## Background
We supply driven axes to a large maker of packaging machines. The terms are reopened every year, so parts that wear must not tie us to one source. Each axis needs an AC servo motor with an encoder, run from a 220 V servo drive in the cabinet. The axes are horizontal and need no holding brake.

## Goals
- 750 W class: 3.5 N m continuous at 3 A and 2000 rpm; 10.5 N m peak at 9 A.
- Optical encoder, 2500 lines, with index and commutation signals, on 5 V.
- Smooth creeping: cogging torque at most 0.1 N m.
- Bearing life of 20,000 h at rated speed, with 390 N across the middle of the shaft end and 150 N along it, either way.
- The encoder can be replaced without drawing the rotor.
- 20,000 motors a year.

## Constraints
- Machine face: 80 mm square flange, pilot 70 h7 and 3 mm high, four 6 mm holes on a 90 mm circle. The M5 screws go in from the motor's side.
- Shaft end: 19 h6, tip 35 mm from the mounting face, key 6 x 6 x 25, M5 thread in the tip. Pulley hubs are up to 25 mm long.
- At most 205 mm behind the mounting face, 60 mm from the axis to any point, and 4.3 kg.
- The motor bolts to an aluminium machine plate at least 250 mm square. The air is at 0 to 40 °C.
- IP65, shaft exit included.
- The machine's cables end 0.4 m from the motor, in a power connector (three poles and earth) and a 15-way signal connector. A 100 N pull on either connection must not reach the joints inside.
- The winding withstands 1500 V AC to earth for one minute.
- Bearings and shaft seal are catalogue sizes sold by several makers.

The designer's answer:

### What the axis asks for
At 2000 rpm (209 rad/s), 3.5 N m is 733 W, the 750 W class. The shaft size is given, so the hard questions are torque from an 80 mm square, the heat that comes with it, and sealing round the cables.

### Torque inside an 80 mm square
I choose eight poles and twelve tooth coils. Half a pole's flux, about 0.5 mWb, passes the yoke behind a slot, 3.4 mm over a 100 mm stack: 0.5 mWb / (3.4 x 100 mm²) = 1.5 T. Four poles would double the flux and need about 6.8 mm of yoke, taken from slots only 8.3 mm deep. A distributed winding loses too: its coils cross at the ends. Tooth coils stand 6.7 mm past the stack. Heads of 15 mm would add 17 mm of length and more copper, for no torque.

The stator is 73 mm across with a 45 mm bore. Neodymium magnets 3.2 mm thick sit on an eight-sided core under 0.3 mm of glass tape, which makes the rotor 44 mm across and the air gap 0.5 mm.

Each coil has 48 turns of 0.6 mm wire, and four coils in series make a phase. At 1000 rpm a phase gives 4.44 x 66.7 Hz x 192 turns x 0.866 x 0.994 mWb = 48.9 V, or 85 V between lines. That is 170 V at rated speed, still under 220 V, and about 1.40 N m/A.

Twelve slots and eight poles cog 24 times a turn, every 15 degrees. The magnets therefore lie in two rows, 7.5 degrees apart, so that the main ripple of one row opposes that of the other.

### Getting the heat out
Rated torque takes 2.7 A when hot, and the winding has 5.5 ohm between lines, so copper loss is 3 x 2.7² x 2.75 = 60 W cold. Hot copper and iron loss bring it to about 102 W. The body's sides have about 0.064 m² and the machine plate 0.125 m². At 10 W/m²K they shed 1.89 W/K, so the housing rises about 54 K. Without the plate it would rise about 160 K, so the plate is a condition of the rating. A steady 3 A would make about 121 W and a rise of 64 K, too much for the seals in air at 40 °C, so the drive's overload trip has to be set at 2.8 A, which the buyer has yet to confirm.

The housing is extruded 6063 aluminium. The same housing in steel weighs 1.0 kg more (195 cm³ x 5.15 g/cm³) and puts the motor at 5.2 kg, over the limit. A die-cast tube would need draft: 1.4 degrees over 140 mm is 3.4 mm a side, nearly the whole wall.

The stator is shrunk in with 0.09 mm of interference. Aluminium outgrows steel by 0.0008 mm/K at this diameter, so the grip is gone about 110 K above room temperature. A 3 mm pin in a keyway then holds the torque: 10.5 N m / 36 mm = 290 N, or 41 MPa in shear.

### Insulation
Each slot has a 0.25 mm liner of class F laminate (155 °C), a polyester film between two resin-soaked polyester fleeces; plain polyester film is rated for only 130 °C. A folded wedge of the same laminate shuts the slot and parts its two coils. Moulded end insulators put 3 mm between the coil heads and the iron. The coil ends are soldered to 24 pins and a ring-shaped link board, which joins the coils and forms the star point.

### Bearings, shaft and belt pull
The bearing middles are 132.5 mm apart, and the belt pulls 30.5 mm outside the front one. The front bearing carries 390 x 163 / 132.5 = 480 N, the rear one 90 N. The front is a 6204, held between shoulders and circlips so that it takes thrust both ways. With 150 N of thrust and 60 N of spring preload its equivalent load is about 680 N. Against a rating of 12.7 kN that gives about 50,000 h.

Fixing the rear bearing too would load both, since housing and shaft grow 0.13 mm apart over 80 K. The rear 6202 therefore slides against a wave washer. The front outer ring is bonded, because its aluminium seat loosens when warm.

The C45 shaft sees about 16 MPa in bending at the front bearing. A square shoulder 5.5 mm from the mounting face stops the pulley before it reaches the pilot, and leaves 29.5 mm for its hub.

### An encoder that comes off
A bare disc and reading head would need a clean room at every replacement, and close control of the shaft's end play. I buy an enclosed 38 mm encoder with its own bearings. Its hub sits on a 1 in 10 taper. A bent 0.2 mm spring plate stops the case from turning and gives in the other directions. An M4 thread in the hub jacks it off the taper.

### Cables out, water kept out
Sockets on the motor would not meet the machine's cables, which end 0.4 m away. Each would need an extension lead and a further sealed joint. Two leads about 0.5 m long, laid flat under a low cap, reach the cables and keep the exit within 52 mm of the axis.

One moulded seal is the cap's gasket, the block round both leads and the lining of the wires' window. A clamp below and a jaw in the cap bite 0.6 mm into each sheath. O-rings of 1.5 mm cord, squeezed 20%, seal the housing's two ends and the encoder cover. A 20 x 35 x 7 lip seal closes the shaft exit; its lip runs at 2.1 m/s.

### Making 20,000 a year
The front flange, rear shield, encoder cover and cable cap are die-cast A380. Machining is mostly seats, spigots, joint faces and holes, and the cap needs none. The housing is sawn from one profile, and all its bores are turned in one chucking. Its recessed corners give the four mounting screws and their key a straight way in.

Stator and rotor sheets are stamped from one strip, 4 million of each a year. The rotor sheet, 41 mm across, comes out of the stator sheet's 45 mm bore; a strip of its own would take over 25 t more steel a year. Insulators and cord clamp are injection-moulded, and the film pieces are cut and creased. Bearings, shaft seal, circlips, magnets, encoder and plugs are bought.

### Assembly and service
The wound stator drops into the warmed housing from the rear. The rotor is built into the front flange, and a fixture guides it in against the magnets' pull; the 35 mm rear bearing passes the 45 mm bore. The rear shield follows, then the encoder. With the rotor locked by direct current, the hub is turned to its zero before its screw is tightened. The leads arrive as a harness with the seal on, and their inner plugs go in through the cover's window.

To change an encoder, one takes off the cap and cover, unplugs the encoder, undoes its plate and jacks off the hub. The rotor stays where it is.

### Check against the brief
**Torque and power.** Cold, 3 A gives 4.2 N m. Magnets lose about 0.1% per kelvin, and hot a stack of 85 mm would give only about 3.3 N m at 3 A and 10.4 x 0.92 = 9.6 N m at 9 A, 6% and 9% short. The stack is therefore 100 mm long. Hot, it gives 3.3 x 100 / 85 = 3.9 N m at 3 A, so 3.5 N m takes 3 x 3.5 / 3.9 = 2.7 A. Iron drag and friction aren't in that sum, and the 2.8 A trip leaves them only 0.1 A: not shown until they are worked out. Peak torque at 9 A is about 9.6 x 100 / 85 = 11.3 N m hot, only 8% over on an estimate: open until saturation is worked out and the torque tested.

**Motion.** Encoder signals: met by the bought unit. Cogging: to be tested. Bearing life: about 50,000 h by fatigue, but at 94 °C the grease governs; one good for 20,000 h must be specified, and is to be tested. Encoder replacement: met.

**Fit.** Flange, pilot (69.98 mm), holes, screw access (1 mm round the head), shaft (18.99 mm), key and tip thread: met. Four M5 washers, not in the model yet, must come in the motor's box, because the holes' 7.5 mm countersinks leave the screws' 8.5 mm heads only a narrow ring to bear on. Pulley hubs of 25 mm: met, with 29.5 mm. Length 199 mm: met. Reach from the axis: met, with flange corners and cap inside 55 mm. Mass about 4.2 kg: to be weighed, as only 0.1 kg is left.

**Environment and connection.** IP65 and 1500 V: to be tested; the stator pin's hole through the housing is sealed only by its press fit, and needs a sealant. Running at 40 °C: to be tested; the housing comes to about 94 °C, close to the limits of the nitrile seals (about 100) and the encoder (105). Friction heats the shaft seal's lip further, so that seal must become fluororubber in the same size; the encoder adds 1 W of its own, and its temperature has to be worked out. Metal that hot burns at a touch, so a hot-surface sign sits on the housing in front of the label, but the buyer must still be asked whether the motor can be mounted out of reach or guarded. Cable reach: met, with 0.5 m. The plugs have the right ways, but the buyer must name the connectors before their fit and sealing can be settled. The 100 N pull: to be tested; the clamp's hold is estimated at 150 N a lead.

**Supply.** Catalogue bearings and shaft seal: met. The encoder's bearings wear too, and a second maker for it has to be found. Volume: the processes suit it, but cycle times have to be worked out; not costed.

**Weak spots.** The winding runs at 9.6 A/mm² and needs class F wire. It has no temperature sensor, so the drive's overload trip must protect it. The trip sees current but not lost cooling, so protection against that is missed: a thermal switch in the winding must stop the drive. The encoder fills all 15 signal ways, so the switch's route to the drive, and its insulation from the winding, have to be worked out. The model that follows doesn't have the switch, and this holds up its release.

design.py (build123d, millimetres) builds the pieces and their assembly, and ends with product, the parts list, where each made piece names the folder of its shop programs. Its other words: bodies: what moves as one, the first standing still; joins: how the copies of a body hold; joints: a tree, each at 0 in the pose drawn; flexible: thin and springy; cables: drawn only; order: each copy with the way it comes from, and how far; show: about six seconds of the product at work; in_place: wound, tied or threaded where it sits; yearly: how many are made in a year; spec: the ratings, loads, sizes and flows of such a product; drives: what moves each axis. Part 1 of 2:

FILE: design.py
"""AC servo motor, 80 mm frame: 750 W, 3.5 N m, 2.7 A, 2000 rpm, 220 V, IP65, with a 2500-line optical encoder and no brake.

Round pieces are built about z, which runs from the mounting face toward the encoder; y is up, toward the label.
"""
import functools
import math

from build123d import *


# ---- Frame ----
FRAME = 80
FLANGE_T = 8
HOUSING_L = 140
SHIELD_T = 8
COVER_L = 43
HOUSING_Z = FLANGE_T
SHIELD_Z = HOUSING_Z + HOUSING_L
COVER_Z = SHIELD_Z + SHIELD_T
SIDE_W = 53  # each side's width between the corner recesses
RECESS_R = 5.5
SCREW_X, SCREW_Y = 21.5, 34.5  # one screw a side: shields at -x, cover at +x
LEAD_IN = 0.5

# ---- Die castings ----
STOCK = 0.6  # on machined faces
BORE_STOCK = 0.3  # at the mouth of a cored bore
DRAFT_OUT, DRAFT_IN, DRAFT_CUP = 1.6, 3, 1.4
CAST_R, ROOT_R = 1, 0.8

# ---- Spigots and their O-rings ----
SPIGOT_L = 4.5
SPIGOT_PLAY = 0.04
ORING_CORD = 1.5
ORING_LAND, ORING_W, ORING_DEPTH = 1.2, 2, 1.2  # 20% squeeze
RAMP_L, RAMP_ANGLE = 1.5, 20  # lead-in of each bore that goes over a greased O-ring, to ISO 3601-2
DOWEL_D, DOWEL_L, DOWEL_AT = 2, 14, (-17, -35.8)  # through the rear shield: clocks it on the housing, and the cover on it
DOWEL_HOLE, DOWEL_DEPTH = 2.2, 4  # in housing and cover; in the shield it is m6 in H7

# ---- Housing ----
BAND_W = 31
GROOVE_W, GROOVE_PITCH, GROOVE_DEPTH = 3, 5, 2
FLUTE_W, FLUTE_DEPTH, FLUTE_AT = 1.6, 1, (35, 38)  # small grooves in the walls of the corner recesses
PROFILE_R = 0.4
RAW_BORE, FRONT_BORE, STATOR_D, REAR_BORE = 71, 72, 73, 74
HOUSING_THREAD, HOUSING_DRILL = 11, 14  # depths of the M4 holes
STATOR_PIN_D, STATOR_PIN_L, STATOR_PIN_FIT, STATOR_PIN_Z = 3, 5, 0.02, 129  # through the underside into the stator's keyway: clocks it and takes its torque

# ---- Front flange: IEC 60072 style face, pilot 70 h7, four holes on PCD 90 ----
FLANGE_R = 5
PILOT_D, PILOT_H, PILOT_PLAY = 70, 3, 0.02
MOUNT_PCD, MOUNT_HOLE, MOUNT_SINK = 90, 6, 7.5
SCREW_SLOT_W, SCREW_SLOT_DEPTH = 8, 5
FACE_POCKET_ID, FACE_POCKET_OD, FACE_POCKET_Z = 42, 64, 0.5
FLANGE_WEB, FLANGE_RIB_W, FLANGE_HUB_D, FLANGE_RIM_ID = 4, 3, 55, 66
FLANGE_HUB_BEVEL = 2  # keeps the hub 2 from the coil heads
SEAL_D, SEAL_W, SEAL_DEPTH, SEAL_STOP_D = 35, 7, 7.3, 31
FRONT_BEARING = (20, 47, 14)  # 6204
GLUE_PLAY = 0.02  # its outer ring is bonded with retaining compound for 180 C, so that it can't creep in the warm seat
FRONT_BEARING_Z, FRONT_RELIEF_D, FRONT_RELIEF = 6, 40, 0.5
BORE_CLIP_T, BORE_CLIP_GROOVE, BORE_CLIP_SLOT, BORE_CLIP_EDGE = 1.75, 49.5, 1.85, 3.95  # DIN 472 47
BORE_CLIP_Z = FRONT_BEARING_Z + FRONT_BEARING[2]
FLANGE_HUB_Z = BORE_CLIP_Z + BORE_CLIP_T + BORE_CLIP_EDGE

# ---- Rear shield, from its face on the housing ----
REAR_BEARING = (15, 35, 11)  # 6202
REAR_BEARING_Z = SHIELD_Z - 8
SLIDE_PLAY = 0.01  # the rear bearing slides in its seat
SEAT_RING_Z, SEAT_RING_DEPTH = -2.5, 1.25  # a greased O-ring in the seat keeps the outer ring from creeping; it slides at about 25 N
WAVE_OD, WAVE_ID, WAVE_T, WAVE_H = 34.6, 29, 0.4, 1.7  # its room; it is 3.8 high when free
WAVE_PRESS = 0.2
SHIELD_HUB_D, SHIELD_HUB_L, SHIELD_HOLE_D = 41, 8.5, 22
SHIELD_POCKET_D, SHIELD_POCKET_Z, SHIELD_WEB, DECK_ID = 67.4, 6.5, 3, 41
SHIELD_CBORE_D, SHIELD_CBORE_DEPTH = 7.5, 4.5
DECK = SHIELD_T + SPIGOT_L  # the face that carries the encoder
DECK_Z = SHIELD_Z + DECK
DECK_R, EARTH_ANGLE = 28, 70  # circle of the earth screw and the wing screws
PORT_IN, PORT_SIDE, PORT_OUT, PORT_W, PORT_LATCH_W, PORT_R = 22.6, 29.6, 31.4, 16, 6, 1.2  # the phase plug's way through the deck

# ---- Encoder cover ----
COVER_D, COVER_END_R = 72, 1.5
COVER_FRAME, COVER_FLANGE_T, EAR_R, SHOULDER_R = 78, 6, 4.5, 1.5
COVER_BORE, COVER_BORE_L, COVER_END_T = 68, 5, 2.5
PRY_AT, PRY_W, PRY_R, PRY_DEPTH = 36.5, 10, 3, 1.5  # a notch in each side, to lever the cover off its O-ring
PAD_W, PAD_Y = 35, 39
WINDOW_W, WINDOW_L, WINDOW_R = 18, 11, 3.5
CAP_THREAD, CAP_DRILL = 5.5, 7  # depths of the M3 holes

# ---- Cable cap, about the middle of its screws; y toward the shaft, z up ----
CAP_Z = COVER_Z + 27
CAP_W, CAP_TOP_W, CAP_H, CAP_SIDE_H = 36, 17, 11, 7
CAP_FRONT, CAP_FRONT_TOP, CAP_REAR, CAP_REAR_TOP, CAP_REAR_H = 19, 12.5, 13.5, 10, 8.5
CAP_SCREW_X, CAP_SCREW_Y, CAP_CBORE_D, CAP_SEAT = 28, 13, 6, 4
CAP_WASHER = (3.2, 5.5, 0.45)  # serrated: they cut through the paint, and the screws earth the cap
TUNNEL_W, TUNNEL_H, TUNNEL_REAR, TUNNEL_R = 19.6, 9, 11, 3
CAP_SEAL_T, CAP_SQUEEZE, GRIP_REAR = 1.5, 0.3, 8.5  # the gasket is squeezed by 20%
CAP_LIFT, CAP_COLLAR_D = CAP_SEAL_T - CAP_SQUEEZE, 5.4  # collars round the screws stop the cap on the cover
LEAD_GRIP, BLOCK_GRIP, BLOCK_BACK = 0.8, 0.1, 0.3  # the seal's block round the leads is squeezed by 14% of its section
BEAD_Y, BEAD_D, BEAD_H = (9.6, 12), 1.4, 0.6  # two beads over the block, 0.7 tight in the cap
GROMMET_WALL, GROMMET_L, GROMMET_WEB = 1.3, 7, 1.6  # lines the cover's window, with one duct for mains and one for signals
SADDLE_Y, SADDLE_SIZE, SADDLE_RIB_W, SADDLE_PLAY = 5, (18, 6, 4), 1.5, 0.2  # cord clamp under the leads, between the front screws
SADDLE_PEG_X, SADDLE_PEG_D, SADDLE_PEG_L, SADDLE_HOLE_DEPTH = 6, 3.2, 2.5, 3  # its pegs pass a pull on to the cover
JAW_W, JAW_Z, BITE = 2, 5.4, 0.6  # the cap's jaw and the clamp's two ribs each press that far into the sheaths: about 150 N a lead
CAP_Y = PAD_Y + CAP_LIFT
LEAD_X, LEAD_Y = 4.6, 44.4
POWER_D, SIGNAL_D, CORE_D, PAIR_D = 7.2, 6.4, 1.9, 1.3

# ---- Stator: 12 slots, tooth coils in star ----
SLOTS = 12
SHEET_T, SHEETS = 0.5, 200
STACK_L = SHEET_T * SHEETS
STACK_Z = 33
STATOR_BORE = 45
STATOR_FIT = 0.09  # shrunk into the housing at 150 C; it centres and cools the stack, and the pin holds it at any heat
STATOR_KEY_W, STATOR_KEY_AT = STATOR_PIN_D + 0.1, 34.8  # keyway behind the lowest tooth
TOOTH_W, SHOE_AT, YOKE_AT, SLOT_MOUTH, SLOT_R = 5.8, 23.7, 32, 2.4, 0.5
PEG_R, PEG_ANGLES, PEG_HOLE, PEG_D, PEG_L = 33.3, (0, 150, 210), 2, 1.9, 2  # the insulators fit the stack one way only
FILM_T, CREASE_R = 0.25, 0.3  # liner and wedge close round each coil side, and lap for a creepage path of 2.5
INSULATOR_D, INSULATOR_T, INSULATOR_H = 69.6, 3, 7  # 3 of creepage from a coil's head to the stack
LIP_AT, LIP_W, LIP_H = 22.7, 9, 5.5  # keeps a coil's head out of the bore
COIL_GAP = 2  # the lane of the winding needle, which is 1.7 wide; the wedge fills it afterwards
WIRE_D, COIL_TURNS = 0.6, 48  # 85 V per 1000 rpm, 1.4 N m/A, 5.5 ohm between lines; the enamelled wire fills 63% of a coil side
HEAD_FORM = 0.85  # the coil heads are pressed to that part of their build
WEDGE_L, WEDGE_TOP = 113, 32.7  # it parts the phases to the top of their heads
PIN_D, PIN_L, PIN_X, PIN_Y, PIN_FIT, PIN_HOLE = 1, 6.5, 33.35, 2.5, 0.01, 1.2  # two terminal pins behind each tooth; their knurled feet bite into the insulator
PIN_SEAT, PIN_NOTCH_W, PIN_PROUD = 5.5, 9, 0.5
BOARD_T, LINK_BOARD_ID = 1.2, 45
BOARD_PEG_R, BOARD_PEG_D, BOARD_NOTCH_D = 33.95, 1.4, 3.4  # clocks the link board
LINK_BOARD_Z = STACK_Z + STACK_L + INSULATOR_H
SOCKET_R, SOCKET_ANGLE, SOCKET_PITCH, SOCKET_SIZE = 26, 315, 4.2, (5.4, 13.8, 12.8)  # the phases' socket on the link board

# ---- Rotor: 8 poles in two staggered rows ----
POLES, ROWS, STAGGER = 8, 2, 7.5
CORE_AF, CORE_RIB_H, CORE_RIB_R, CORE_HOLE_PCD, CORE_HOLE_D, CORE_HOLES = 37, 0.7, 0.3, 30.5, 3, 4
MAGNET_W, MAGNET_T, MAGNET_CROWN, MAGNET_PLAY = 13.4, 3.2, 12, 0.1
PACK_L = STACK_L / ROWS
MAGNET_L = PACK_L - 0.5  # each row lies against its balance ring, with play toward the other
WRAP_T = 0.3  # leaves an air gap of 0.5
RING_D, RING_T, RING_HOLE_PCD, RING_HOLE_D, RING_HOLES = 42, 3, 33, 3, 8

# ---- Shaft: end 19 h6 x 35, keyway 6 x 25 to DIN 6885, M5 hole in the tip ----
SHAFT_D, SHAFT_OUT, SHAFT_PLAY = 19, 35, 0.01
SHAFT_STEP, SHOULDER_D, SHOULDER_RAMP = 5.5, 19.6, 0.8  # a square shoulder stops a pulley short of the pilot
KEY_W, KEY_L, KEY_FLOOR, KEY_FIT = 6, 25, 15.5, 0.02
KEY_ANGLE = 155
TIP_THREAD, TIP_DRILL = 12.5, 17
BEARING_FIT, KNURL_FIT = 0.01, 0.04  # interference
COLLAR_D, CORE_BORE, REAR_COLLAR_D, NECK_D = 26, 24, 19, 12
SHAFT_CLIP_T, SHAFT_CLIP_GROOVE, SHAFT_CLIP_SLOT = 1.2, 19, 1.3  # DIN 471 20
RELIEF_W, RELIEF_DEPTH = 1.3, 0.25  # grinding reliefs
TAPER_D, TAPER_L, TAPER = 9, 10, 0.1
STUB_THREAD, STUB_DRILL = 8, 11
SLEEVE_L, SLEEVE_T, SLEEVE_GAP, SLEEVE_KEY_TOP, SLEEVE_DRAFT = 38.5, 0.9, 6, 14, 0.6
SLEEVE_KEY_R, SLEEVE_END_R = 2, 0.8
SLEEVE_RIB_H, SLEEVE_RIB_R = 0.2, 1  # three crush ribs grip the last 20 of the shaft, up to 0.4 tight
SLEEVE_MOUTH_R = SHAFT_D / 2 + 0.3

# ---- Encoder: an enclosed stock unit with its own bearings, from the front of its case ----
ENCODER_Z = DECK_Z + 8.5
ENCODER_D, ENCODER_H, ENCODER_BASE_H = 38, 20, 12
ENCODER_PAD_AF, ENCODER_PAD_W, ENCODER_PAD_Z, ENCODER_THREAD = 40, 7, 7.5, 5  # two pads with M2.5 holes
HUB_D, HUB_END_D, HUB_PROUD, HUB_SEAT, HUB_PLAY = 12, 10, 1, 15.7, 0.05
HUB_SLOT_W, HUB_SLOT_DEPTH = 2, 1.5  # by this slot the hub is turned to the locked rotor before its screw is tightened
JACK_D = 4  # the M3 hub screw passes through an M4 thread, by which the hub is jacked off its taper
PLUG_ANGLE, PLUG_Z, PLUG_SIZE, PLUG_DEPTH, PLUG_PITCH, PLUG_PAIRS = 235, 11.5, (7, 4.5, 13.5), 4, 1.5, 8
TAPER_Z = ENCODER_Z - HUB_PROUD

# ---- The encoder's spring plate, from the deck ----
PLATE_T, PLATE_BEND_R, PLATE_H, PLATE_OD, PLATE_ID = 0.2, 0.8, 7, 37, 25
WING_X, WING_W, WING_END, WING_SWING = 21.5, 18, 31.8, 10
LEG_W, PLATE_CORNER_R = 10, 2.5
LEG_SCREW_H = ENCODER_Z - DECK_Z + ENCODER_PAD_Z
LEG_H = LEG_SCREW_H + 3.5

# ---- Label ----
LABEL_L, LABEL_W, LABEL_R, LABEL_T, LABEL_Z = 41, 30, 2.5, 0.2, 78
SIGN_W, SIGN_Z = 25, 35  # hot-surface sign, in front of the label

CLEARANCE = {2: 2.2, 2.5: 2.7, 3: 3.4, 4: 4.5}
PITCH = {2: 0.4, 2.5: 0.45, 3: 0.5, 4: 0.7, 5: 0.8}
UP = (Align.CENTER, Align.CENTER, Align.MIN)


def lean(depth, angle):
    return depth * math.tan(math.radians(angle))


def polar(radius, angle):
    return radius * math.cos(math.radians(angle)), radius * math.sin(math.radians(angle))


def turned(points, angle):
    """Points (x, y) or (x, y, corner radius), turned about the origin."""
    c, s = polar(1, angle)
    return [(x * c - y * s, x * s + y * c, *rest) for x, y, *rest in points]


def around(points, count):
    return [p for k in range(count) for p in turned(points, 360 * k / count)]


def mirrored(points):
    """Points followed by their mirror image in the x axis, in the opposite order."""
    return [*points, *[(x, -y, *rest) for x, y, *rest in reversed(points) if abs(y) > 1e-6]]


def outline(points, plane=Plane.XY):
    """A face through the corners (x, y) or (x, y, corner radius)."""
    with BuildSketch(plane) as face:
        with BuildLine():
            Polyline(*[p[:2] for p in points], close=True)
        make_face()
        for radius in sorted({p[2] for p in points if len(p) > 2}):
            corners = [Vector(p[:2]) for p in points if p[2:] == (radius,)]
            fillet([v for v in face.vertices() if any((Vector(v) - c).length < 1e-4 for c in corners)], radius)
    return face.sketch


def folded(points, thickness, plane=Plane.XY):
    """The section of a strip whose middle runs through the corners (x, y, inner radius); its ends are (x, y)."""
    with BuildSketch(plane) as strip:
        with BuildLine() as middle:
            FilletPolyline(*[p[:2] for p in points], radius=points[1][2] + thickness / 2)
        trace(middle.line, line_width=thickness)
    return strip.sketch


def section(points):
    """Half of a round piece's section, from (radius, z)."""
    return outline(points, Plane.XZ)


def bore_section(profile):
    """All that a boring tool takes out, from the profile that it leaves."""
    (r0, z0), (r1, z1) = profile[0], profile[-1]
    past = math.copysign(2 * STOCK, z1 - z0)
    return section([(0, z0 - past), (r0, z0 - past), *profile, (r1, z1 + past), (0, z1 + past)])


def spigot_profile(bore, z, way):
    """A spigot for that bore with its O-ring groove, from its root at z to its tip."""
    r, root = (bore - SPIGOT_PLAY) / 2, bore / 2 - ORING_DEPTH
    steps = [(r, 0), (r, ORING_LAND), (root, ORING_LAND), (root, ORING_LAND + ORING_W), (r, ORING_LAND + ORING_W), (r, SPIGOT_L - LEAD_IN), (r - LEAD_IN, SPIGOT_L)]
    return [(radius, z + way * along) for radius, along in steps]


def cross_points(frame, side, corner_r, ear_r):
    """The square with recessed corners that shield and cover share with the housing."""
    return around([(frame / 2, side / 2, corner_r), (side / 2, side / 2, RECESS_R), (side / 2, frame / 2, ear_r)], 4)


def drilled_section(d, depth, thread=0):
    """A blind hole along +z at the thread's diameter, with the rest of its tap drill."""
    core = (d - PITCH[d]) / 2
    return section([(0, 0), (d / 2, 0), (d / 2, thread), (core, thread), (core, depth), (0, depth + lean(core, 20))])


def tapped_hole(d, depth, thread):
    with BuildPart() as hole:
        revolve(drilled_section(d, depth, thread), Axis.Z)
    return hole.part


def blind_hole(d, depth):
    with BuildPart() as hole:
        revolve(section([(0, 0), (d / 2, 0), (d / 2, depth), (0, depth + lean(d / 2, 20))]), Axis.Z)
    return hole.part


SHIELD_SCREWS = around([(-SCREW_X, SCREW_Y)], 4)
COVER_SCREWS = around([(SCREW_X, SCREW_Y)], 4)
MOUNT_HOLES = around([polar(MOUNT_PCD / 2, 45)], 4)
WING_SCREWS = around([(DECK_R, 0)], 2)
CAP_SCREWS = [(i * CAP_SCREW_X / 2, j * CAP_SCREW_Y / 2) for i, j in ((1, 1), (-1, 1), (-1, -1), (1, -1))]
LEADS = ((LEAD_X, POWER_D), (-LEAD_X, SIGNAL_D))
EARTH_AT = polar(DECK_R, EARTH_ANGLE)
RAMP = lean(RAMP_L, RAMP_ANGLE)
SLOT_PITCH = 360 / SLOTS
TOOTH_ANGLES = [SLOT_PITCH * k for k in range(SLOTS)]
SLOT_ANGLES = [angle + SLOT_PITCH / 2 for angle in TOOTH_ANGLES]
PEGS = [polar(PEG_R, angle) for angle in PEG_ANGLES]
TERMINALS = around([(PIN_X, -PIN_Y), (PIN_X, PIN_Y)], SLOTS)
PHASE_PADS = dict(zip("VUW", turned([(SOCKET_R, k * SOCKET_PITCH) for k in (-1, 0, 1)], SOCKET_ANGLE)))


# ======== Front flange ========
FLANGE_SEAT_R = (FRONT_BEARING[1] + GLUE_PLAY) / 2
FLANGE_BORE = [
    (SEAL_D / 2 + LEAD_IN, -PILOT_H), (SEAL_D / 2, -PILOT_H + 3 * LEAD_IN), (SEAL_D / 2, SEAL_DEPTH - PILOT_H), (SEAL_STOP_D / 2, SEAL_DEPTH - PILOT_H),
    (SEAL_STOP_D / 2, FRONT_BEARING_Z - FRONT_RELIEF), (FRONT_RELIEF_D / 2, FRONT_BEARING_Z - FRONT_RELIEF), (FRONT_RELIEF_D / 2, FRONT_BEARING_Z), (FLANGE_SEAT_R, FRONT_BEARING_Z),
    (FLANGE_SEAT_R, BORE_CLIP_Z + BORE_CLIP_T - BORE_CLIP_SLOT), (BORE_CLIP_GROOVE / 2, BORE_CLIP_Z + BORE_CLIP_T - BORE_CLIP_SLOT),
    (BORE_CLIP_GROOVE / 2, BORE_CLIP_Z + BORE_CLIP_T), (FLANGE_SEAT_R, BORE_CLIP_Z + BORE_CLIP_T),
    (FLANGE_SEAT_R, FLANGE_HUB_Z - LEAD_IN), (FLANGE_SEAT_R + LEAD_IN, FLANGE_HUB_Z)]
PILOT_R = (PILOT_D - PILOT_PLAY) / 2
PILOT_PROFILE = [(PILOT_R, 0), (PILOT_R, LEAD_IN - PILOT_H), (PILOT_R - LEAD_IN, -PILOT_H)]
FLANGE_SPIGOT = spigot_profile(FRONT_BORE, FLANGE_T, 1)
FLANGE_CORE_Z = SEAL_DEPTH - PILOT_H - STOCK  # where the cores of the two bores meet


@functools.cache
def flange_casting():
    front, rear, hub, rim = -PILOT_H - STOCK, FLANGE_T + STOCK, FLANGE_HUB_Z + STOCK, FLANGE_T + SPIGOT_L + STOCK
    web = FACE_POCKET_Z + FLANGE_WEB
    seal, stop, seat = SEAL_D / 2 - BORE_STOCK, SEAL_STOP_D / 2 - STOCK, FRONT_BEARING[1] / 2 - BORE_STOCK
    pilot, spigot, floor = PILOT_D / 2 + BORE_STOCK, FRONT_BORE / 2 + BORE_STOCK, FRONT_BEARING_Z + BORE_STOCK
    with BuildPart() as casting:
        with BuildSketch(Plane.XY.offset(rear)):
            RectangleRounded(FRAME, FRAME, FLANGE_R)
        extrude(amount=-FLANGE_T - 2 * STOCK, taper=DRAFT_OUT)
        Cylinder(PILOT_D / 2 - 1, 4 * FLANGE_T, mode=Mode.SUBTRACT)
        revolve(section([
            (stop, FLANGE_CORE_Z), (seal - lean(SEAL_DEPTH, 4), FLANGE_CORE_Z, STOCK), (seal, front),  # seal bore
            (FACE_POCKET_ID / 2, front), (FACE_POCKET_ID / 2 + 1, FACE_POCKET_Z, CAST_R), (FACE_POCKET_OD / 2 - 1, FACE_POCKET_Z, CAST_R), (FACE_POCKET_OD / 2, front),  # face pocket
            (pilot, front), (pilot + lean(PILOT_H, DRAFT_IN), -STOCK, STOCK), (spigot + 2, -STOCK), (spigot + 2, rear), (spigot + lean(SPIGOT_L, DRAFT_IN), rear, STOCK), (spigot, rim),
            (FLANGE_RIM_ID / 2, rim), (FLANGE_RIM_ID / 2 - lean(rim - web, 4), web, CAST_R), (FLANGE_HUB_D / 2 + lean(hub - web, 2.2), web, CAST_R), (FLANGE_HUB_D / 2, hub - FLANGE_HUB_BEVEL),  # inner pocket
            (FLANGE_HUB_D / 2 - FLANGE_HUB_BEVEL, hub), (seat, hub), (seat - lean(hub - floor, 2.2), floor, STOCK), (stop + lean(floor - FLANGE_CORE_Z, 6), floor)]), Axis.Z)  # bearing bore
        with BuildSketch(Plane.XY.offset(FACE_POCKET_Z + 0.5)):  # ribs across the face pocket
            with PolarLocations((FACE_POCKET_ID + FACE_POCKET_OD) / 4, 4, 45):
                Rectangle((FACE_POCKET_OD - FACE_POCKET_ID) / 2 + 2, FLANGE_RIB_W + 1)
        extrude(amount=-PILOT_H, taper=10)
        fillet(casting.edges(Select.NEW), ROOT_R)
        with BuildSketch(Plane.XY.offset(web - 0.5)):  # ribs from hub to rim
            with PolarLocations((FLANGE_HUB_D + FLANGE_RIM_ID) / 4, 8, 22.5):
                Rectangle((FLANGE_RIM_ID - FLANGE_HUB_D) / 2 + 2, FLANGE_RIB_W)
        extrude(amount=FLANGE_T - 1, taper=4)
        fillet(casting.edges(Select.NEW), ROOT_R)
    return casting.part


def make_front_flange():
    far = FRAME
    with BuildPart() as flange:
        add(flange_casting())
        revolve(section([(far, 0), *PILOT_PROFILE, (0, -PILOT_H), (0, -2 * PILOT_H), (far, -2 * PILOT_H)]), Axis.Z, mode=Mode.SUBTRACT)
        between = (FLANGE_HUB_D + FLANGE_RIM_ID) / 4
        revolve(section([(far, FLANGE_T), *FLANGE_SPIGOT, (between, FLANGE_T + SPIGOT_L), (between, FLANGE_HUB_Z), (0, FLANGE_HUB_Z), (0, far), (far, far)]), Axis.Z, mode=Mode.SUBTRACT)
        revolve(bore_section(FLANGE_BORE), Axis.Z, mode=Mode.SUBTRACT)
        with Locations(*[(x, y, FLANGE_T) for x, y in MOUNT_HOLES]):
            CounterSinkHole(MOUNT_HOLE / 2, MOUNT_SINK / 2, FLANGE_T, 90)
        with BuildSketch():
            with Locations(*SHIELD_SCREWS):
                Circle(CLEARANCE[4] / 2)
        extrude(amount=FLANGE_T, mode=Mode.SUBTRACT)
        with BuildSketch():  # the screws' heads lie in slots that are open to the side
            with PolarLocations(0, 4):
                with Locations((-SCREW_X, SCREW_Y + SCREW_SLOT_W / 2)):
                    SlotCenterToCenter(SCREW_SLOT_W, SCREW_SLOT_W, rotation=90)
        extrude(amount=SCREW_SLOT_DEPTH, mode=Mode.SUBTRACT)
    return flange.part


# ======== Housing ========
def housing_points():
    """The extruded section's outline: a flat band and two grooves each side of it, and fluted corner recesses."""
    top, edge = FRAME / 2, SIDE_W / 2
    eighth = []
    for start in (BAND_W / 2, BAND_W / 2 + GROOVE_PITCH):
        eighth += [(top, start), (top - GROOVE_DEPTH, start), (top - GROOVE_DEPTH, start + GROOVE_W), (top, start + GROOVE_W)]
    eighth.append((top, edge))
    for at in reversed(FLUTE_AT):
        eighth += [(at + FLUTE_W / 2, edge), (at + FLUTE_W / 2, edge - FLUTE_DEPTH), (at - FLUTE_W / 2, edge - FLUTE_DEPTH), (at - FLUTE_W / 2, edge)]
    return around([*[(x, y, PROFILE_R) for x, y in eighth], (edge, edge, RECESS_R), *[(y, x, PROFILE_R) for x, y in reversed(eighth)]], 4)


HOUSING_BORE = [
    (FRONT_BORE / 2 + RAMP, 0), (FRONT_BORE / 2, RAMP_L), (FRONT_BORE / 2, STACK_Z - HOUSING_Z), (STATOR_D / 2, STACK_Z - HOUSING_Z),
    (STATOR_D / 2, HOUSING_L - 3 * SPIGOT_L), (REAR_BORE / 2, HOUSING_L - 2.5 * SPIGOT_L), (REAR_BORE / 2, HOUSING_L - RAMP_L), (REAR_BORE / 2 + RAMP, HOUSING_L)]


def make_housing():
    hole, dowel_hole = tapped_hole(4, HOUSING_DRILL, HOUSING_THREAD), blind_hole(DOWEL_HOLE, DOWEL_DEPTH)
    with BuildPart() as housing:
        extrude(outline(housing_points()), HOUSING_L, dir=(0, 0, 1))
        revolve(bore_section(HOUSING_BORE), Axis.Z, mode=Mode.SUBTRACT)
        with Locations(*SHIELD_SCREWS, *[Location((x, y, HOUSING_L), (180, 0, 0)) for x, y in SHIELD_SCREWS]):
            add(hole, mode=Mode.SUBTRACT)
        with Locations(Location((*DOWEL_AT, HOUSING_L), (180, 0, 0))):
            add(dowel_hole, mode=Mode.SUBTRACT)
        with BuildSketch(Plane.XZ):
            with Locations((0, STATOR_PIN_Z - HOUSING_Z)):
                Circle((STATOR_PIN_D - STATOR_PIN_FIT) / 2)
        extrude(amount=FRAME / 2, mode=Mode.SUBTRACT)
    return housing.part


# ======== Rear shield ========
SHIELD_SEAT_Z = REAR_BEARING_Z - SHIELD_Z + REAR_BEARING[2] + WAVE_H
SHIELD_SEAT_R = (REAR_BEARING[1] + SLIDE_PLAY) / 2
SHIELD_BORE = [(SHIELD_SEAT_R + LEAD_IN, -SHIELD_HUB_L), (SHIELD_SEAT_R, LEAD_IN - SHIELD_HUB_L), (SHIELD_SEAT_R, SHIELD_SEAT_Z)]
SHIELD_FRONT_SPIGOT = spigot_profile(REAR_BORE, 0, -1)
SHIELD_REAR_SPIGOT = spigot_profile(COVER_BORE, SHIELD_T, 1)
SHIELD_CORE_Z = SHIELD_SEAT_Z - STOCK
SEAT_GROOVE = [(REAR_BEARING[1] / 2 + SEAT_RING_DEPTH, SEAT_RING_Z + side * ORING_W / 2) for side in (-1, 1)]


def shield_port():
    """The phase plug's way through the deck, widening toward the stator."""
    plan = mirrored([(PORT_IN, -PORT_W / 2, PORT_R), (PORT_SIDE, -PORT_W / 2, PORT_R), (PORT_OUT, -PORT_LATCH_W / 2, PORT_R)])
    with BuildPart() as port:
        extrude(outline(turned(plan, SOCKET_ANGLE), Plane.XY.offset(DECK + STOCK)), DECK + STOCK - SHIELD_POCKET_Z + 2 * CAST_R, dir=(0, 0, -1), taper=-DRAFT_IN)
    return port.part


@functools.cache
def shield_casting():
    hub, rim, rear, deck = -SHIELD_HUB_L - STOCK, -SPIGOT_L - STOCK, SHIELD_T + STOCK, DECK + STOCK
    seat, front_r, rear_r = SHIELD_SEAT_R - BORE_STOCK, REAR_BORE / 2 + BORE_STOCK, COVER_BORE / 2 + BORE_STOCK
    recess, corner = SHIELD_POCKET_Z + SHIELD_WEB, 2  # the pocket's corner is bevelled under the rear O-ring groove
    pocket, port = SHIELD_POCKET_D / 2 - lean(SHIELD_POCKET_Z - corner - rim, DRAFT_IN), shield_port()
    with BuildPart() as casting:
        extrude(outline(cross_points(FRAME, SIDE_W, CAST_R, CAST_R), Plane.XY.offset(-STOCK)), SHIELD_T + 2 * STOCK, dir=(0, 0, 1), taper=DRAFT_OUT)
        Cylinder(COVER_BORE / 2, 4 * SHIELD_T, mode=Mode.SUBTRACT)
        revolve(section([
            (SHIELD_HOLE_D / 2, SHIELD_CORE_Z), (seat - lean(SHIELD_CORE_Z - hub, 2.7), SHIELD_CORE_Z, STOCK), (seat, hub), (SHIELD_HUB_D / 2, hub),  # bearing hub
            (SHIELD_HUB_D / 2 + lean(SHIELD_POCKET_Z - hub, DRAFT_IN), SHIELD_POCKET_Z, CAST_R), (pocket - corner + 0.5, SHIELD_POCKET_Z, CAST_R), (pocket, SHIELD_POCKET_Z - corner, CAST_R),  # pocket
            (SHIELD_POCKET_D / 2, rim), (front_r, rim), (front_r + lean(SPIGOT_L, DRAFT_IN), -STOCK, STOCK), (front_r + 1.5, -STOCK),
            (front_r + 1.5, rear), (rear_r + lean(SPIGOT_L, DRAFT_IN), rear, STOCK), (rear_r, deck),  # spigots
            (DECK_ID / 2, deck), (DECK_ID / 2 - 0.5, recess, CAST_R), (SHIELD_HOLE_D / 2 + 0.5, recess)]), Axis.Z)  # recess under the encoder
        add(port, mode=Mode.SUBTRACT)
    return casting.part


def make_rear_shield():
    far, between = FRAME, (SHIELD_HUB_D + SHIELD_POCKET_D) / 4
    with BuildPart() as shield:
        add(shield_casting())
        revolve(section([(far, 0), *SHIELD_FRONT_SPIGOT, (between, -SPIGOT_L), (between, -SHIELD_HUB_L), (0, -SHIELD_HUB_L), (0, -far), (far, -far)]), Axis.Z, mode=Mode.SUBTRACT)
        revolve(section([(far, SHIELD_T), *SHIELD_REAR_SPIGOT, (0, DECK), (0, far), (far, far)]), Axis.Z, mode=Mode.SUBTRACT)
        revolve(section([(0, -SHIELD_HUB_L), *SHIELD_BORE, (0, SHIELD_SEAT_Z)]), Axis.Z, mode=Mode.SUBTRACT)
        revolve(section([(0, SEAT_GROOVE[0][1]), *SEAT_GROOVE, (0, SEAT_GROOVE[1][1])]), Axis.Z, mode=Mode.SUBTRACT)
        with Locations(*[(x, y, SHIELD_T) for x, y in SHIELD_SCREWS]):
            CounterBoreHole(CLEARANCE[4] / 2, SHIELD_CBORE_D / 2, SHIELD_CBORE_DEPTH, SHIELD_T)
        with BuildSketch():
            with Locations(*COVER_SCREWS):
                Circle(3 / 2)
            with Locations(DOWEL_AT):
                Circle(DOWEL_D / 2)
        extrude(amount=SHIELD_T, mode=Mode.SUBTRACT)
        with BuildSketch(Plane.XY.offset(DECK)):
            with Locations(*WING_SCREWS):
                Circle(3 / 2)
            with Locations(EARTH_AT):
                Circle(4 / 2)
        extrude(amount=-DECK, mode=Mode.SUBTRACT)
    return shield.part


# ======== Encoder cover ========
PAD_SCREWS = [(x, CAP_Z - COVER_Z - y) for x, y in CAP_SCREWS]  # x, z
SADDLE_HOLES = [(side * SADDLE_PEG_X, CAP_Z - COVER_Z - SADDLE_Y) for side in (-1, 1)]  # x, z
WINDOW_Z = CAP_Z - COVER_Z + TUNNEL_REAR - 1 - WINDOW_L / 2


def cover_room():
    """The cover's inside, with the O-ring's lead-in cast at its mouth."""
    mouth, inside = COVER_BORE / 2 - BORE_STOCK, COVER_L - COVER_END_T
    ramp = [(COVER_BORE / 2 + lean(RAMP_L + STOCK, RAMP_ANGLE), -STOCK), (mouth, RAMP_L * (1 + BORE_STOCK / RAMP))]
    with BuildPart() as room:
        revolve(section([(0, -STOCK), *ramp, (mouth - lean(inside - ramp[1][1], DRAFT_OUT), inside, 2 * CAST_R), (0, inside)]), Axis.Z)
    return room.part


def cover_window():
    """The wires' way through the pad, widening outward."""
    with BuildPart() as window:
        with BuildSketch(Plane.XZ.offset(-PAD_Y - 2)):
            with Locations((0, WINDOW_Z)):
                RectangleRounded(WINDOW_W + 0.5, WINDOW_L + 0.5, WINDOW_R + 0.25)
        extrude(amount=PAD_Y / 3, taper=DRAFT_IN + 1)
    return window.part


@functools.cache
def cover_casting():
    length, room, window = COVER_L + STOCK, cover_room(), cover_window()
    foot, pad_lean = COVER_D / 2 + lean(COVER_FLANGE_T + STOCK, DRAFT_CUP), lean(length, DRAFT_CUP)
    with BuildPart() as casting:
        extrude(outline(cross_points(COVER_FRAME, SIDE_W, SHOULDER_R, EAR_R), Plane.XY.offset(-STOCK)), COVER_FLANGE_T + STOCK, dir=(0, 0, 1), taper=DRAFT_OUT)
        revolve(section([(0, -STOCK), (foot, -STOCK), (foot - pad_lean, COVER_L, COVER_END_R), (0, COVER_L)]), Axis.Z)
        with BuildSketch(Plane.XY.offset(-STOCK)):  # the pad under the cable cap
            Rectangle(PAD_W + 2 * pad_lean, PAD_Y + BORE_STOCK + pad_lean, align=(Align.CENTER, Align.MIN))
        extrude(amount=length, taper=DRAFT_CUP)
        fillet(casting.edges().filter_by(Edge.is_interior), ROOT_R)
        add([room, window], mode=Mode.SUBTRACT)
    return casting.part


def make_encoder_cover():
    hole, dowel_hole, peg_hole = tapped_hole(3, CAP_DRILL, CAP_THREAD), blind_hole(DOWEL_HOLE, DOWEL_DEPTH), blind_hole(CLEARANCE[3], SADDLE_HOLE_DEPTH)
    with BuildPart() as cover:
        add(cover_casting())
        split(bisect_by=Plane.XY, keep=Keep.TOP)
        split(bisect_by=Plane.XZ.offset(-PAD_Y), keep=Keep.TOP)
        Cylinder(COVER_BORE / 2, COVER_BORE_L, align=UP, mode=Mode.SUBTRACT)
        with BuildSketch():
            with PolarLocations(PRY_AT + PRY_R, 2):
                SlotOverall(PRY_W, 2 * PRY_R, rotation=90)
        extrude(amount=PRY_DEPTH, mode=Mode.SUBTRACT)
        with Locations(DOWEL_AT):
            add(dowel_hole, mode=Mode.SUBTRACT)
        with BuildSketch():
            with Locations(*COVER_SCREWS):
                Circle(CLEARANCE[3] / 2)
        extrude(amount=COVER_FLANGE_T, mode=Mode.SUBTRACT)
        with Locations(*[Location((x, PAD_Y, z), (90, 0, 0)) for x, z in PAD_SCREWS]):
            add(hole, mode=Mode.SUBTRACT)
        with Locations(*[Location((x, PAD_Y, z), (90, 0, 0)) for x, z in SADDLE_HOLES]):
            add(peg_hole, mode=Mode.SUBTRACT)
    return cover.part


# ======== Cable cap, its seal and the cord clamp ========
CAP_PLAN = [(CAP_W / 2, CAP_FRONT, CAST_R), (-CAP_W / 2, CAP_FRONT, CAST_R), (-CAP_W / 2, -CAP_REAR_TOP), (-CAP_TOP_W / 2, -CAP_REAR), (CAP_TOP_W / 2, -CAP_REAR), (CAP_W / 2, -CAP_REAR_TOP)]
CAP_NOSE_H, TUNNEL_DRAFT = 1, DRAFT_IN + 0.5


def cap_tunnel(height, grow=0.0):
    with BuildPart() as tunnel:
        with BuildSketch():
            with Locations((0, -TUNNEL_REAR)):
                RectangleRounded(TUNNEL_W + 2 * grow, 2 * CAP_FRONT, TUNNEL_R + 1, align=(Align.CENTER, Align.MIN))
        extrude(amount=height, taper=TUNNEL_DRAFT)
        fillet(tunnel.edges().group_by(Axis.Z)[-1], TUNNEL_R)
    return tunnel.part


def lead_ways(height, grow=0.0):
    """Both leads' sections, with their middles at that height."""
    with BuildSketch(Plane.XZ) as ways:
        for x, d in LEADS:
            with Locations((x, height)):
                Circle(d / 2 + grow)
    return ways.sketch


def cap_room():
    """The tunnel, less the jaw that presses the leads down between the cord clamp's ribs."""
    tunnel, root = cap_tunnel(TUNNEL_H), JAW_W / 2 + lean(TUNNEL_H - JAW_Z, 2 * DRAFT_IN)
    with BuildPart() as jaw:
        extrude(outline([(SADDLE_Y - JAW_W / 2, JAW_Z), (SADDLE_Y + JAW_W / 2, JAW_Z), (SADDLE_Y + root, TUNNEL_H), (SADDLE_Y - root, TUNNEL_H)], Plane.YZ), TUNNEL_W, both=True)
        extrude(lead_ways(LEAD_Y - CAP_Y - BITE), -CAP_FRONT, mode=Mode.SUBTRACT)
    with BuildPart() as room:
        add(tunnel)
        add(jaw.part, mode=Mode.SUBTRACT)
        fillet([e for e in room.edges().group_by(Axis.Z)[-1] if abs(e.center().Y - SADDLE_Y) < JAW_W], ROOT_R)
    return room.part


def make_cable_cap():
    tunnel, far = cap_room(), CAP_FRONT + 1
    pin, well = CLEARANCE[3] / 2, CAP_CBORE_D / 2
    with BuildPart() as cap:
        extrude(outline(CAP_PLAN), CAP_H, dir=(0, 0, 1), taper=DRAFT_OUT)
        roof = [(CAP_W / 2, 0), (CAP_W / 2, CAP_SIDE_H), (CAP_TOP_W / 2, CAP_H), (-CAP_TOP_W / 2, CAP_H), (-CAP_W / 2, CAP_SIDE_H), (-CAP_W / 2, 0)]
        extrude(outline(roof, Plane.XZ), far, both=True, mode=Mode.INTERSECT)
        side = [(CAP_FRONT, 0), (CAP_FRONT, CAP_NOSE_H), (CAP_FRONT_TOP, CAP_H), (-CAP_REAR_TOP, CAP_H), (-CAP_REAR, CAP_REAR_H), (-CAP_REAR, 0)]
        extrude(outline(side, Plane.YZ), far, both=True, mode=Mode.INTERSECT)
        add(tunnel, mode=Mode.SUBTRACT)
        with BuildSketch():
            with Locations(*CAP_SCREWS):
                Circle(CAP_COLLAR_D / 2 + lean(CAP_LIFT, DRAFT_IN))
                Circle(pin, mode=Mode.SUBTRACT)
        extrude(amount=-CAP_LIFT, taper=DRAFT_IN)
        with Locations(*CAP_SCREWS):  # cored from above
            Cone(pin, pin + lean(CAP_SEAT, DRAFT_IN), CAP_SEAT, align=UP, mode=Mode.SUBTRACT)
        with Locations(*[(x, y, CAP_SEAT) for x, y in CAP_SCREWS]):
            Cone(well - 0.1, well - 0.1 + lean(CAP_H, DRAFT_IN), CAP_H, align=UP, mode=Mode.SUBTRACT)
    return cap.part


def make_cap_seal():
    """The gasket under the cap, with the beaded block that seals round the two leads, and two ducts for the wires' way down."""
    top, window = CAP_LIFT + TUNNEL_H + BLOCK_GRIP, (0, CAP_Z - COVER_Z - WINDOW_Z)
    block, duct, sunk = cap_tunnel(top, BLOCK_GRIP), (WINDOW_W - GROMMET_WEB) / 2 - GROMMET_WALL, BEAD_D / 2 - BEAD_H
    arch = [(TUNNEL_W / 2 + BLOCK_GRIP - sunk - lean(z, TUNNEL_DRAFT), z) for z in (CAP_SEAL_T / 2, top - sunk)]
    nose = [(CAP_FRONT - BLOCK_BACK, 0), (CAP_FRONT - BLOCK_BACK, CAP_LIFT + CAP_NOSE_H), (CAP_FRONT_TOP - BLOCK_BACK, CAP_LIFT + CAP_H)]
    with BuildPart() as seal:
        add(block)
        extrude(outline([*nose, (GRIP_REAR, CAP_LIFT + CAP_H), (GRIP_REAR, 0)], Plane.YZ), CAP_W, both=True, mode=Mode.INTERSECT)
        for y in BEAD_Y:
            with BuildLine() as bead:
                FilletPolyline(*[(x, y, z) for x, z in arch], *[(-x, y, z) for x, z in reversed(arch)], radius=TUNNEL_R - sunk)
            with BuildSketch(Plane(bead.line @ 0, z_dir=bead.line % 0)):
                Circle(BEAD_D / 2)
            sweep(path=bead.line)
        with BuildSketch():
            add(outline(CAP_PLAN))
            with Locations(*CAP_SCREWS):
                Circle(CAP_COLLAR_D / 2 + 0.1, mode=Mode.SUBTRACT)
            with Locations((0, SADDLE_Y)):
                RectangleRounded(SADDLE_SIZE[0] + 2 * SADDLE_PLAY, SADDLE_SIZE[1] + 2 * SADDLE_PLAY, 0.5, mode=Mode.SUBTRACT)
        extrude(amount=CAP_SEAL_T, dir=(0, 0, 1))
        with BuildSketch():
            with Locations(window):
                RectangleRounded(WINDOW_W, WINDOW_L, WINDOW_R)
        extrude(amount=-GROMMET_L, taper=DRAFT_IN + 1)
        with BuildSketch(Plane.XY.offset(-GROMMET_L)):
            with Locations(window):
                with GridLocations(duct + GROMMET_WEB, 0, 2, 1):
                    RectangleRounded(duct, WINDOW_L - 2 * GROMMET_WALL, WINDOW_R - GROMMET_WALL)
        extrude(amount=GROMMET_L + CAP_SEAL_T, mode=Mode.SUBTRACT)
        extrude(lead_ways(LEAD_Y - PAD_Y, -LEAD_GRIP / 2), -CAP_FRONT - 1, mode=Mode.SUBTRACT)
    return seal.part


def make_cord_clamp():
    """A saddle for both leads, with a rib at each end; the cap's jaw comes down between the ribs."""
    wide, long, high = SADDLE_SIZE
    with BuildPart() as clamp:
        with BuildSketch():
            RectangleRounded(wide, long, 0.5)
        extrude(amount=high, taper=1)
        extrude(lead_ways(LEAD_Y - PAD_Y + BITE), long, both=True, mode=Mode.SUBTRACT)
        extrude(lead_ways(LEAD_Y - PAD_Y - SADDLE_PLAY), long / 2 - SADDLE_RIB_W, both=True, mode=Mode.SUBTRACT)
        with Locations(*[Location((x, 0, 0), (180, 0, 0)) for x, _ in SADDLE_HOLES]):
            Cone(SADDLE_PEG_D / 2, SADDLE_PEG_D / 2 - lean(SADDLE_PEG_L, 1), SADDLE_PEG_L, align=UP)
        chamfer(clamp.edges().group_by(Axis.Z)[0], 0.4)
    return clamp.part


def make_label():
    with BuildPart() as label:
        with BuildSketch():
            RectangleRounded(LABEL_W, LABEL_L, LABEL_R)
        extrude(amount=LABEL_T)
    return label.part


def make_hot_sign():
    with BuildPart() as sign:
        with BuildSketch():
            RectangleRounded(SIGN_W, SIGN_W, LABEL_R)
        extrude(amount=LABEL_T)
    return sign.part


# ======== Stator ========
SLOT_BOTTOM = YOKE_AT / math.cos(math.radians(SLOT_PITCH / 2))
STATOR_KEYWAY = turned(mirrored([(STATOR_KEY_AT, -STATOR_KEY_W / 2, 0.3), (STATOR_D / 2 + 0.5, -STATOR_KEY_W / 2)]), 270)
LINER_L = STACK_L + 2 * INSULATOR_T
COIL_AT, COIL_WINDOW = SHOE_AT + 2 * FILM_T, TOOTH_W + 2 * FILM_T
PIN_FOOT = INSULATOR_H + BOARD_T + PIN_PROUD - PIN_L


def lane_edge(at, width):
    """How far a lane of that width down the slot's middle is from the tooth's middle, at that place along the tooth."""
    return lean(at, SLOT_PITCH / 2) - width / 2 / math.cos(math.radians(SLOT_PITCH / 2))


def slot_points(inner):
    """The slot on the x axis, from its mouth at x = inner."""
    shoe, yoke = turned([(SHOE_AT, TOOTH_W / 2, SLOT_R), (YOKE_AT, TOOTH_W / 2, SLOT_R)], -SLOT_PITCH / 2)
    mouth = shoe[0] + lean(-SLOT_MOUTH / 2 - shoe[1], SLOT_PITCH / 2)
    return mirrored([(inner, -SLOT_MOUTH / 2), (mouth, -SLOT_MOUTH / 2), shoe, yoke, (SLOT_BOTTOM, 0)])


def make_stator_sheet():
    slot = outline(slot_points(STATOR_BORE / 2 - 1))
    with BuildPart() as sheet:
        with BuildSketch():
            Circle((STATOR_D + STATOR_FIT) / 2)
            Circle(STATOR_BORE / 2, mode=Mode.SUBTRACT)
            with PolarLocations(0, SLOTS, SLOT_ANGLES[0]):
                add(slot, mode=Mode.SUBTRACT)
            with Locations(*PEGS):
                Circle(PEG_HOLE / 2, mode=Mode.SUBTRACT)
            add(outline(STATOR_KEYWAY), mode=Mode.SUBTRACT)
        extrude(amount=SHEET_T)
    return sheet.part


def make_end_insulator():
    """Covers the stack's end. Its wall carries the link board, and the terminal pins stand in the wall's notches."""
    slot, r, wall = outline(slot_points(STATOR_BORE / 2 - 1)), INSULATOR_D / 2, INSULATOR_H - INSULATOR_T
    with BuildPart() as insulator:
        Cone(r, r - lean(INSULATOR_H, 1), INSULATOR_H, align=UP)
        with BuildSketch(Plane.XY.offset(INSULATOR_T)):
            RegularPolygon(SLOT_BOTTOM, SLOTS, rotation=SLOT_ANGLES[0])
        extrude(amount=wall, taper=-1, mode=Mode.SUBTRACT)
        with BuildSketch():
            RegularPolygon(LIP_AT, SLOTS, major_radius=False, rotation=SLOT_ANGLES[0])
            with PolarLocations(0, SLOTS, SLOT_ANGLES[0]):
                add(slot)
        extrude(amount=INSULATOR_T, mode=Mode.SUBTRACT)
        with BuildSketch(Plane.XY.offset(INSULATOR_T)):  # lips; their middles hold the wire off the wedges' feet
            with PolarLocations(LIP_AT, SLOTS):
                Rectangle(SHOE_AT - LIP_AT, LIP_W, align=(Align.MIN, Align.CENTER))
                Rectangle(COIL_AT - LIP_AT, TOOTH_W, align=(Align.MIN, Align.CENTER))
        extrude(amount=LIP_H - INSULATOR_T)
        with Locations((0, 0, PIN_SEAT)):
            with PolarLocations(PIN_X, SLOTS):
                Box(2 * INSULATOR_T, PIN_NOTCH_W, wall, align=UP, mode=Mode.SUBTRACT)
        with Locations(*[(x, y, PIN_FOOT) for x, y in TERMINALS]):
            Cylinder((PIN_D - PIN_FIT) / 2, PIN_L, align=UP, mode=Mode.SUBTRACT)
        with Locations((*polar(BOARD_PEG_R, SLOT_ANGLES[0]), INSULATOR_H)):
            Cylinder(BOARD_PEG_D / 2, BOARD_T, align=UP)
        with Locations(*[(x, y, -PEG_L) for x, y in PEGS]):
            Cylinder(PEG_D / 2, PEG_L, align=UP)
        chamfer(insulator.edges().group_by(Axis.Z)[0], 0.3)
    return insulator.part


def liner_points():
    """The middle of the liner in the slot on the x axis; its lips reach over the shoes to the needle's lane."""
    shoe, tooth = SHOE_AT + FILM_T / 2, (TOOTH_W + FILM_T) / 2
    half = turned([(shoe, lane_edge(shoe, COIL_GAP)), (shoe, tooth, CREASE_R), (YOKE_AT - FILM_T / 2, tooth, CREASE_R)], -SLOT_PITCH / 2)
    return mirrored([*half, (SLOT_BOTTOM * (1 - FILM_T / 2 / YOKE_AT), 0, CREASE_R)])


def make_slot_liner():
    with BuildPart() as liner:
        extrude(folded(liner_points(), FILM_T), LINER_L, dir=(0, 0, 1))
    return liner.part


def wedge_points():
    """The middle of the wedge in the slot on the x axis: two feet on the liner's lips, and an arch between the two coils."""
    foot, between = COIL_AT - FILM_T / 2, COIL_GAP - FILM_T
    half = turned([(foot, COIL_WINDOW / 2 + CREASE_R), (foot, lane_edge(foot, between), CREASE_R)], -SLOT_PITCH / 2)
    return mirrored([*half, (WEDGE_TOP - FILM_T / 2, -between / 2, CREASE_R)])


def make_slot_wedge():
    with BuildPart() as wedge:
        extrude(folded(wedge_points(), FILM_T), WEDGE_L, dir=(0, 0, 1))
    return wedge.part


def make_coil():
    """One tooth coil about the x axis; at the rear each end of its wire is wound twice round a terminal pin."""
    outer, window, wrap = YOKE_AT - FILM_T, COIL_WINDOW / 2, LINER_L / 2 - INSULATOR_T + PIN_SEAT
    with BuildPart() as coil:
        for at, ease in ((COIL_AT, CREASE_R / 2), (COIL_AT + CREASE_R, 0), (outer, 0)):
            build = lane_edge(at, COIL_GAP) - window - ease
            with BuildSketch(Plane.YZ.offset(at)):
                RectangleRounded(2 * (window + build), LINER_L + 2 * HEAD_FORM * build, HEAD_FORM * build)
        loft(ruled=True)
        extrude(outline(mirrored([(0, -window), (outer - CREASE_R, -window), (outer, -window - CREASE_R), (YOKE_AT, -window - CREASE_R)])), LINER_L / 2, both=True, mode=Mode.SUBTRACT)
        for y in (-PIN_Y, PIN_Y):
            with Locations(Location((outer - WIRE_D, y, wrap + WIRE_D), (0, 90, 0))):
                Cylinder(WIRE_D / 2, PIN_X - outer + WIRE_D, align=UP)
            with Locations((PIN_X, y, wrap)):
                Cylinder(PIN_D / 2 + WIRE_D, 2 * WIRE_D, align=UP)
                Cylinder((PIN_D + GLUE_PLAY) / 2, 2 * WIRE_D, align=UP, mode=Mode.SUBTRACT)
    return coil.part

def make_link_board():
    with BuildPart() as board:
        with BuildSketch():
            Circle(INSULATOR_D / 2)
            Circle(LINK_BOARD_ID / 2, mode=Mode.SUBTRACT)
            with Locations(polar(INSULATOR_D / 2, SLOT_ANGLES[0])):
                Circle(BOARD_NOTCH_D / 2, mode=Mode.SUBTRACT)
            with Locations(*TERMINALS, *PHASE_PADS.values()):
                Circle(PIN_HOLE / 2, mode=Mode.SUBTRACT)
        extrude(amount=BOARD_T)
    return board.part


# ======== Rotor ========
CORE_SEAT_Z = (STACK_Z - RING_T, STACK_Z + STACK_L + RING_T)
SHAFT_END_Z = TAPER_Z + TAPER_L
CORE_PINS = around([polar(CORE_HOLE_PCD / 2, STAGGER / 2)], CORE_HOLES)


def shaft_profile():
    """Radius and z from the output end to the encoder's taper."""
    out, front, collar, core = (SHAFT_D - SHAFT_PLAY) / 2, (FRONT_BEARING[0] + BEARING_FIT) / 2, COLLAR_D / 2, (CORE_BORE + KNURL_FIT) / 2
    back, rear, neck, stub = REAR_COLLAR_D / 2, (REAR_BEARING[0] + BEARING_FIT) / 2, NECK_D / 2, TAPER_D / 2
    clip, rear_end, c = FRONT_BEARING_Z - SHAFT_CLIP_T, REAR_BEARING_Z + REAR_BEARING[2], LEAD_IN
    return [
        (out - 2 * c, -SHAFT_OUT), (out, 2 * c - SHAFT_OUT), (out, -SHAFT_STEP), (SHOULDER_D / 2, -SHAFT_STEP), (front, SHOULDER_RAMP - SHAFT_STEP),  # output end, shoulder, ramp for the seal's lip
        (front, clip), (SHAFT_CLIP_GROOVE / 2, clip), (SHAFT_CLIP_GROOVE / 2, clip + SHAFT_CLIP_SLOT), (front, clip + SHAFT_CLIP_SLOT),
        (front, BORE_CLIP_Z - RELIEF_W), (front - RELIEF_DEPTH, BORE_CLIP_Z - RELIEF_W), (front - RELIEF_DEPTH, BORE_CLIP_Z), (collar, BORE_CLIP_Z),  # front bearing
        (collar, CORE_SEAT_Z[0]), (core - RELIEF_DEPTH, CORE_SEAT_Z[0]), (core - RELIEF_DEPTH, CORE_SEAT_Z[0] + RELIEF_W), (core, CORE_SEAT_Z[0] + RELIEF_W),
        (core, CORE_SEAT_Z[1]), (core - c, CORE_SEAT_Z[1] + 2 * c), (back, CORE_SEAT_Z[1] + 2 * c),  # knurled seat of the core
        (back, REAR_BEARING_Z), (rear - RELIEF_DEPTH, REAR_BEARING_Z), (rear - RELIEF_DEPTH, REAR_BEARING_Z + RELIEF_W), (rear, REAR_BEARING_Z + RELIEF_W),
        (rear, rear_end), (rear - c, rear_end + 2 * c), (neck, rear_end + 2 * c),  # rear bearing
        (neck, TAPER_Z - 3), (stub, TAPER_Z - 1.5), (stub, TAPER_Z), (stub - TAPER * (TAPER_L - c) / 2, SHAFT_END_Z - c), (stub - TAPER * TAPER_L / 2 - c, SHAFT_END_Z)]


def make_shaft():
    tip, stub = tapped_hole(5, TIP_DRILL, TIP_THREAD), tapped_hole(3, STUB_DRILL, STUB_THREAD)
    with BuildPart() as shaft:
        revolve(section([(0, -SHAFT_OUT), *shaft_profile(), (0, SHAFT_END_Z)]), Axis.Z)
        with Locations((0, 0, -SHAFT_OUT)):
            add(tip, mode=Mode.SUBTRACT)
        with Locations(Location((0, 0, SHAFT_END_Z), (180, 0, 0))):
            add(stub, mode=Mode.SUBTRACT)
        with BuildSketch(Plane.YZ.offset(KEY_FLOOR - SHAFT_D / 2)):  # the keyway runs out at the tip
            with Locations((0, -SHAFT_OUT)):
                SlotOverall(2 * KEY_L, KEY_W - KEY_FIT, rotation=90)
        extrude(amount=KEY_W, mode=Mode.SUBTRACT)
    return shaft.part


def core_points():
    """Eight flats for the magnets, with a locating rib at each corner."""
    flat, half = CORE_AF / 2, (MAGNET_W + MAGNET_PLAY) / 2
    return around([(flat + CORE_RIB_H, -half, CORE_RIB_R), (flat, -half), (flat, half), (flat + CORE_RIB_H, half, CORE_RIB_R)], POLES)


def make_rotor_sheet():
    with BuildPart() as sheet:
        with BuildSketch():
            add(outline(core_points()))
            Circle(CORE_BORE / 2, mode=Mode.SUBTRACT)
            with Locations(*CORE_PINS):  # the second pack is turned over, and pins through both set the stagger
                Circle(CORE_HOLE_D / 2, mode=Mode.SUBTRACT)
        extrude(amount=SHEET_T, dir=(0, 0, 1))
    return sheet.part


def make_magnet():
    edge = MAGNET_T - MAGNET_CROWN + math.sqrt(MAGNET_CROWN**2 - MAGNET_W**2 / 4)
    with BuildPart() as magnet:
        with BuildSketch():
            with BuildLine():
                Polyline((edge, MAGNET_W / 2), (0.1, MAGNET_W / 2), (0, MAGNET_W / 2 - 0.1), (0, 0.1 - MAGNET_W / 2), (0.1, -MAGNET_W / 2), (edge, -MAGNET_W / 2))
                ThreePointArc((edge, -MAGNET_W / 2), (MAGNET_T, 0), (edge, MAGNET_W / 2))
            make_face()
        extrude(amount=MAGNET_L, dir=(0, 0, 1))
    return magnet.part


def make_rotor_wrap():
    """The tape round one row of magnets lies on their crowns and runs straight from one to the next."""
    centres = CORE_AF / 2 + MAGNET_T - MAGNET_CROWN
    with BuildPart() as wrap:
        with BuildSketch():
            for crown, mode in ((MAGNET_CROWN + WRAP_T, Mode.ADD), (MAGNET_CROWN, Mode.SUBTRACT)):
                corner = centres + crown / math.cos(math.pi / POLES)
                add(outline(around([(corner, 0, crown)], POLES)), mode=mode)
        extrude(amount=MAGNET_L, dir=(0, 0, 1))
    return wrap.part


def make_balance_ring():
    with BuildPart() as ring:
        with BuildSketch():
            Circle(RING_D / 2)
            Circle(CORE_BORE / 2, mode=Mode.SUBTRACT)
            with PolarLocations(RING_HOLE_PCD / 2, RING_HOLES):  # for balancing putty
                Circle(RING_HOLE_D / 2, mode=Mode.SUBTRACT)
        extrude(amount=RING_T)
    return ring.part


def sleeve_form(grow, length):
    """The shipping sleeve's inside, grown by that much, from its mouth along z."""
    slack = SLEEVE_MOUTH_R - SHAFT_D / 2
    with BuildPart() as form:
        with BuildSketch():
            Circle(SLEEVE_MOUTH_R + grow)
            RectangleRounded(SLEEVE_KEY_TOP + slack + grow, KEY_W + 1 + 2 * (slack + grow), SLEEVE_KEY_R + grow, align=(Align.MIN, Align.CENTER))
        extrude(amount=length, taper=SLEEVE_DRAFT)
        fillet(form.edges().group_by(Axis.Z)[-1], SLEEVE_END_R + grow)
    return form.part


def make_shaft_sleeve():
    outer, inner = sleeve_form(SLEEVE_T, SLEEVE_L), sleeve_form(0, SLEEVE_L - SLEEVE_T)
    with BuildPart() as room:
        add(inner)
        with PolarLocations(SLEEVE_MOUTH_R - SLEEVE_RIB_H + SLEEVE_RIB_R, 3, 60):
            Cone(SLEEVE_RIB_R, SLEEVE_RIB_R + lean(SLEEVE_L, SLEEVE_DRAFT), SLEEVE_L, align=UP, mode=Mode.SUBTRACT)
    with BuildPart() as sleeve:
        add(outer)
        add(room.part, mode=Mode.SUBTRACT)
    return sleeve.part


# ======== The encoder's spring plate ========
def wing_points():
    """The middle of the strip along x: a foot on the deck, up to the ring, and down to the other foot."""
    leg, foot, ring = WING_X + PLATE_T / 2, PLATE_T / 2, PLATE_H + PLATE_T / 2
    half = [(WING_END, foot), (leg, foot, PLATE_BEND_R), (leg, ring, PLATE_BEND_R)]
    return [*half, *[(-x, *rest) for x, *rest in reversed(half)]]


def leg_points():
    """The middle of the strip along y: from one of the encoder's pads down to the ring, and up to the other."""
    leg, ring = (ENCODER_PAD_AF + PLATE_T) / 2, PLATE_H + PLATE_T / 2
    return [(leg, LEG_H), (leg, ring, PLATE_BEND_R), (-leg, ring, PLATE_BEND_R), (-leg, LEG_H)]
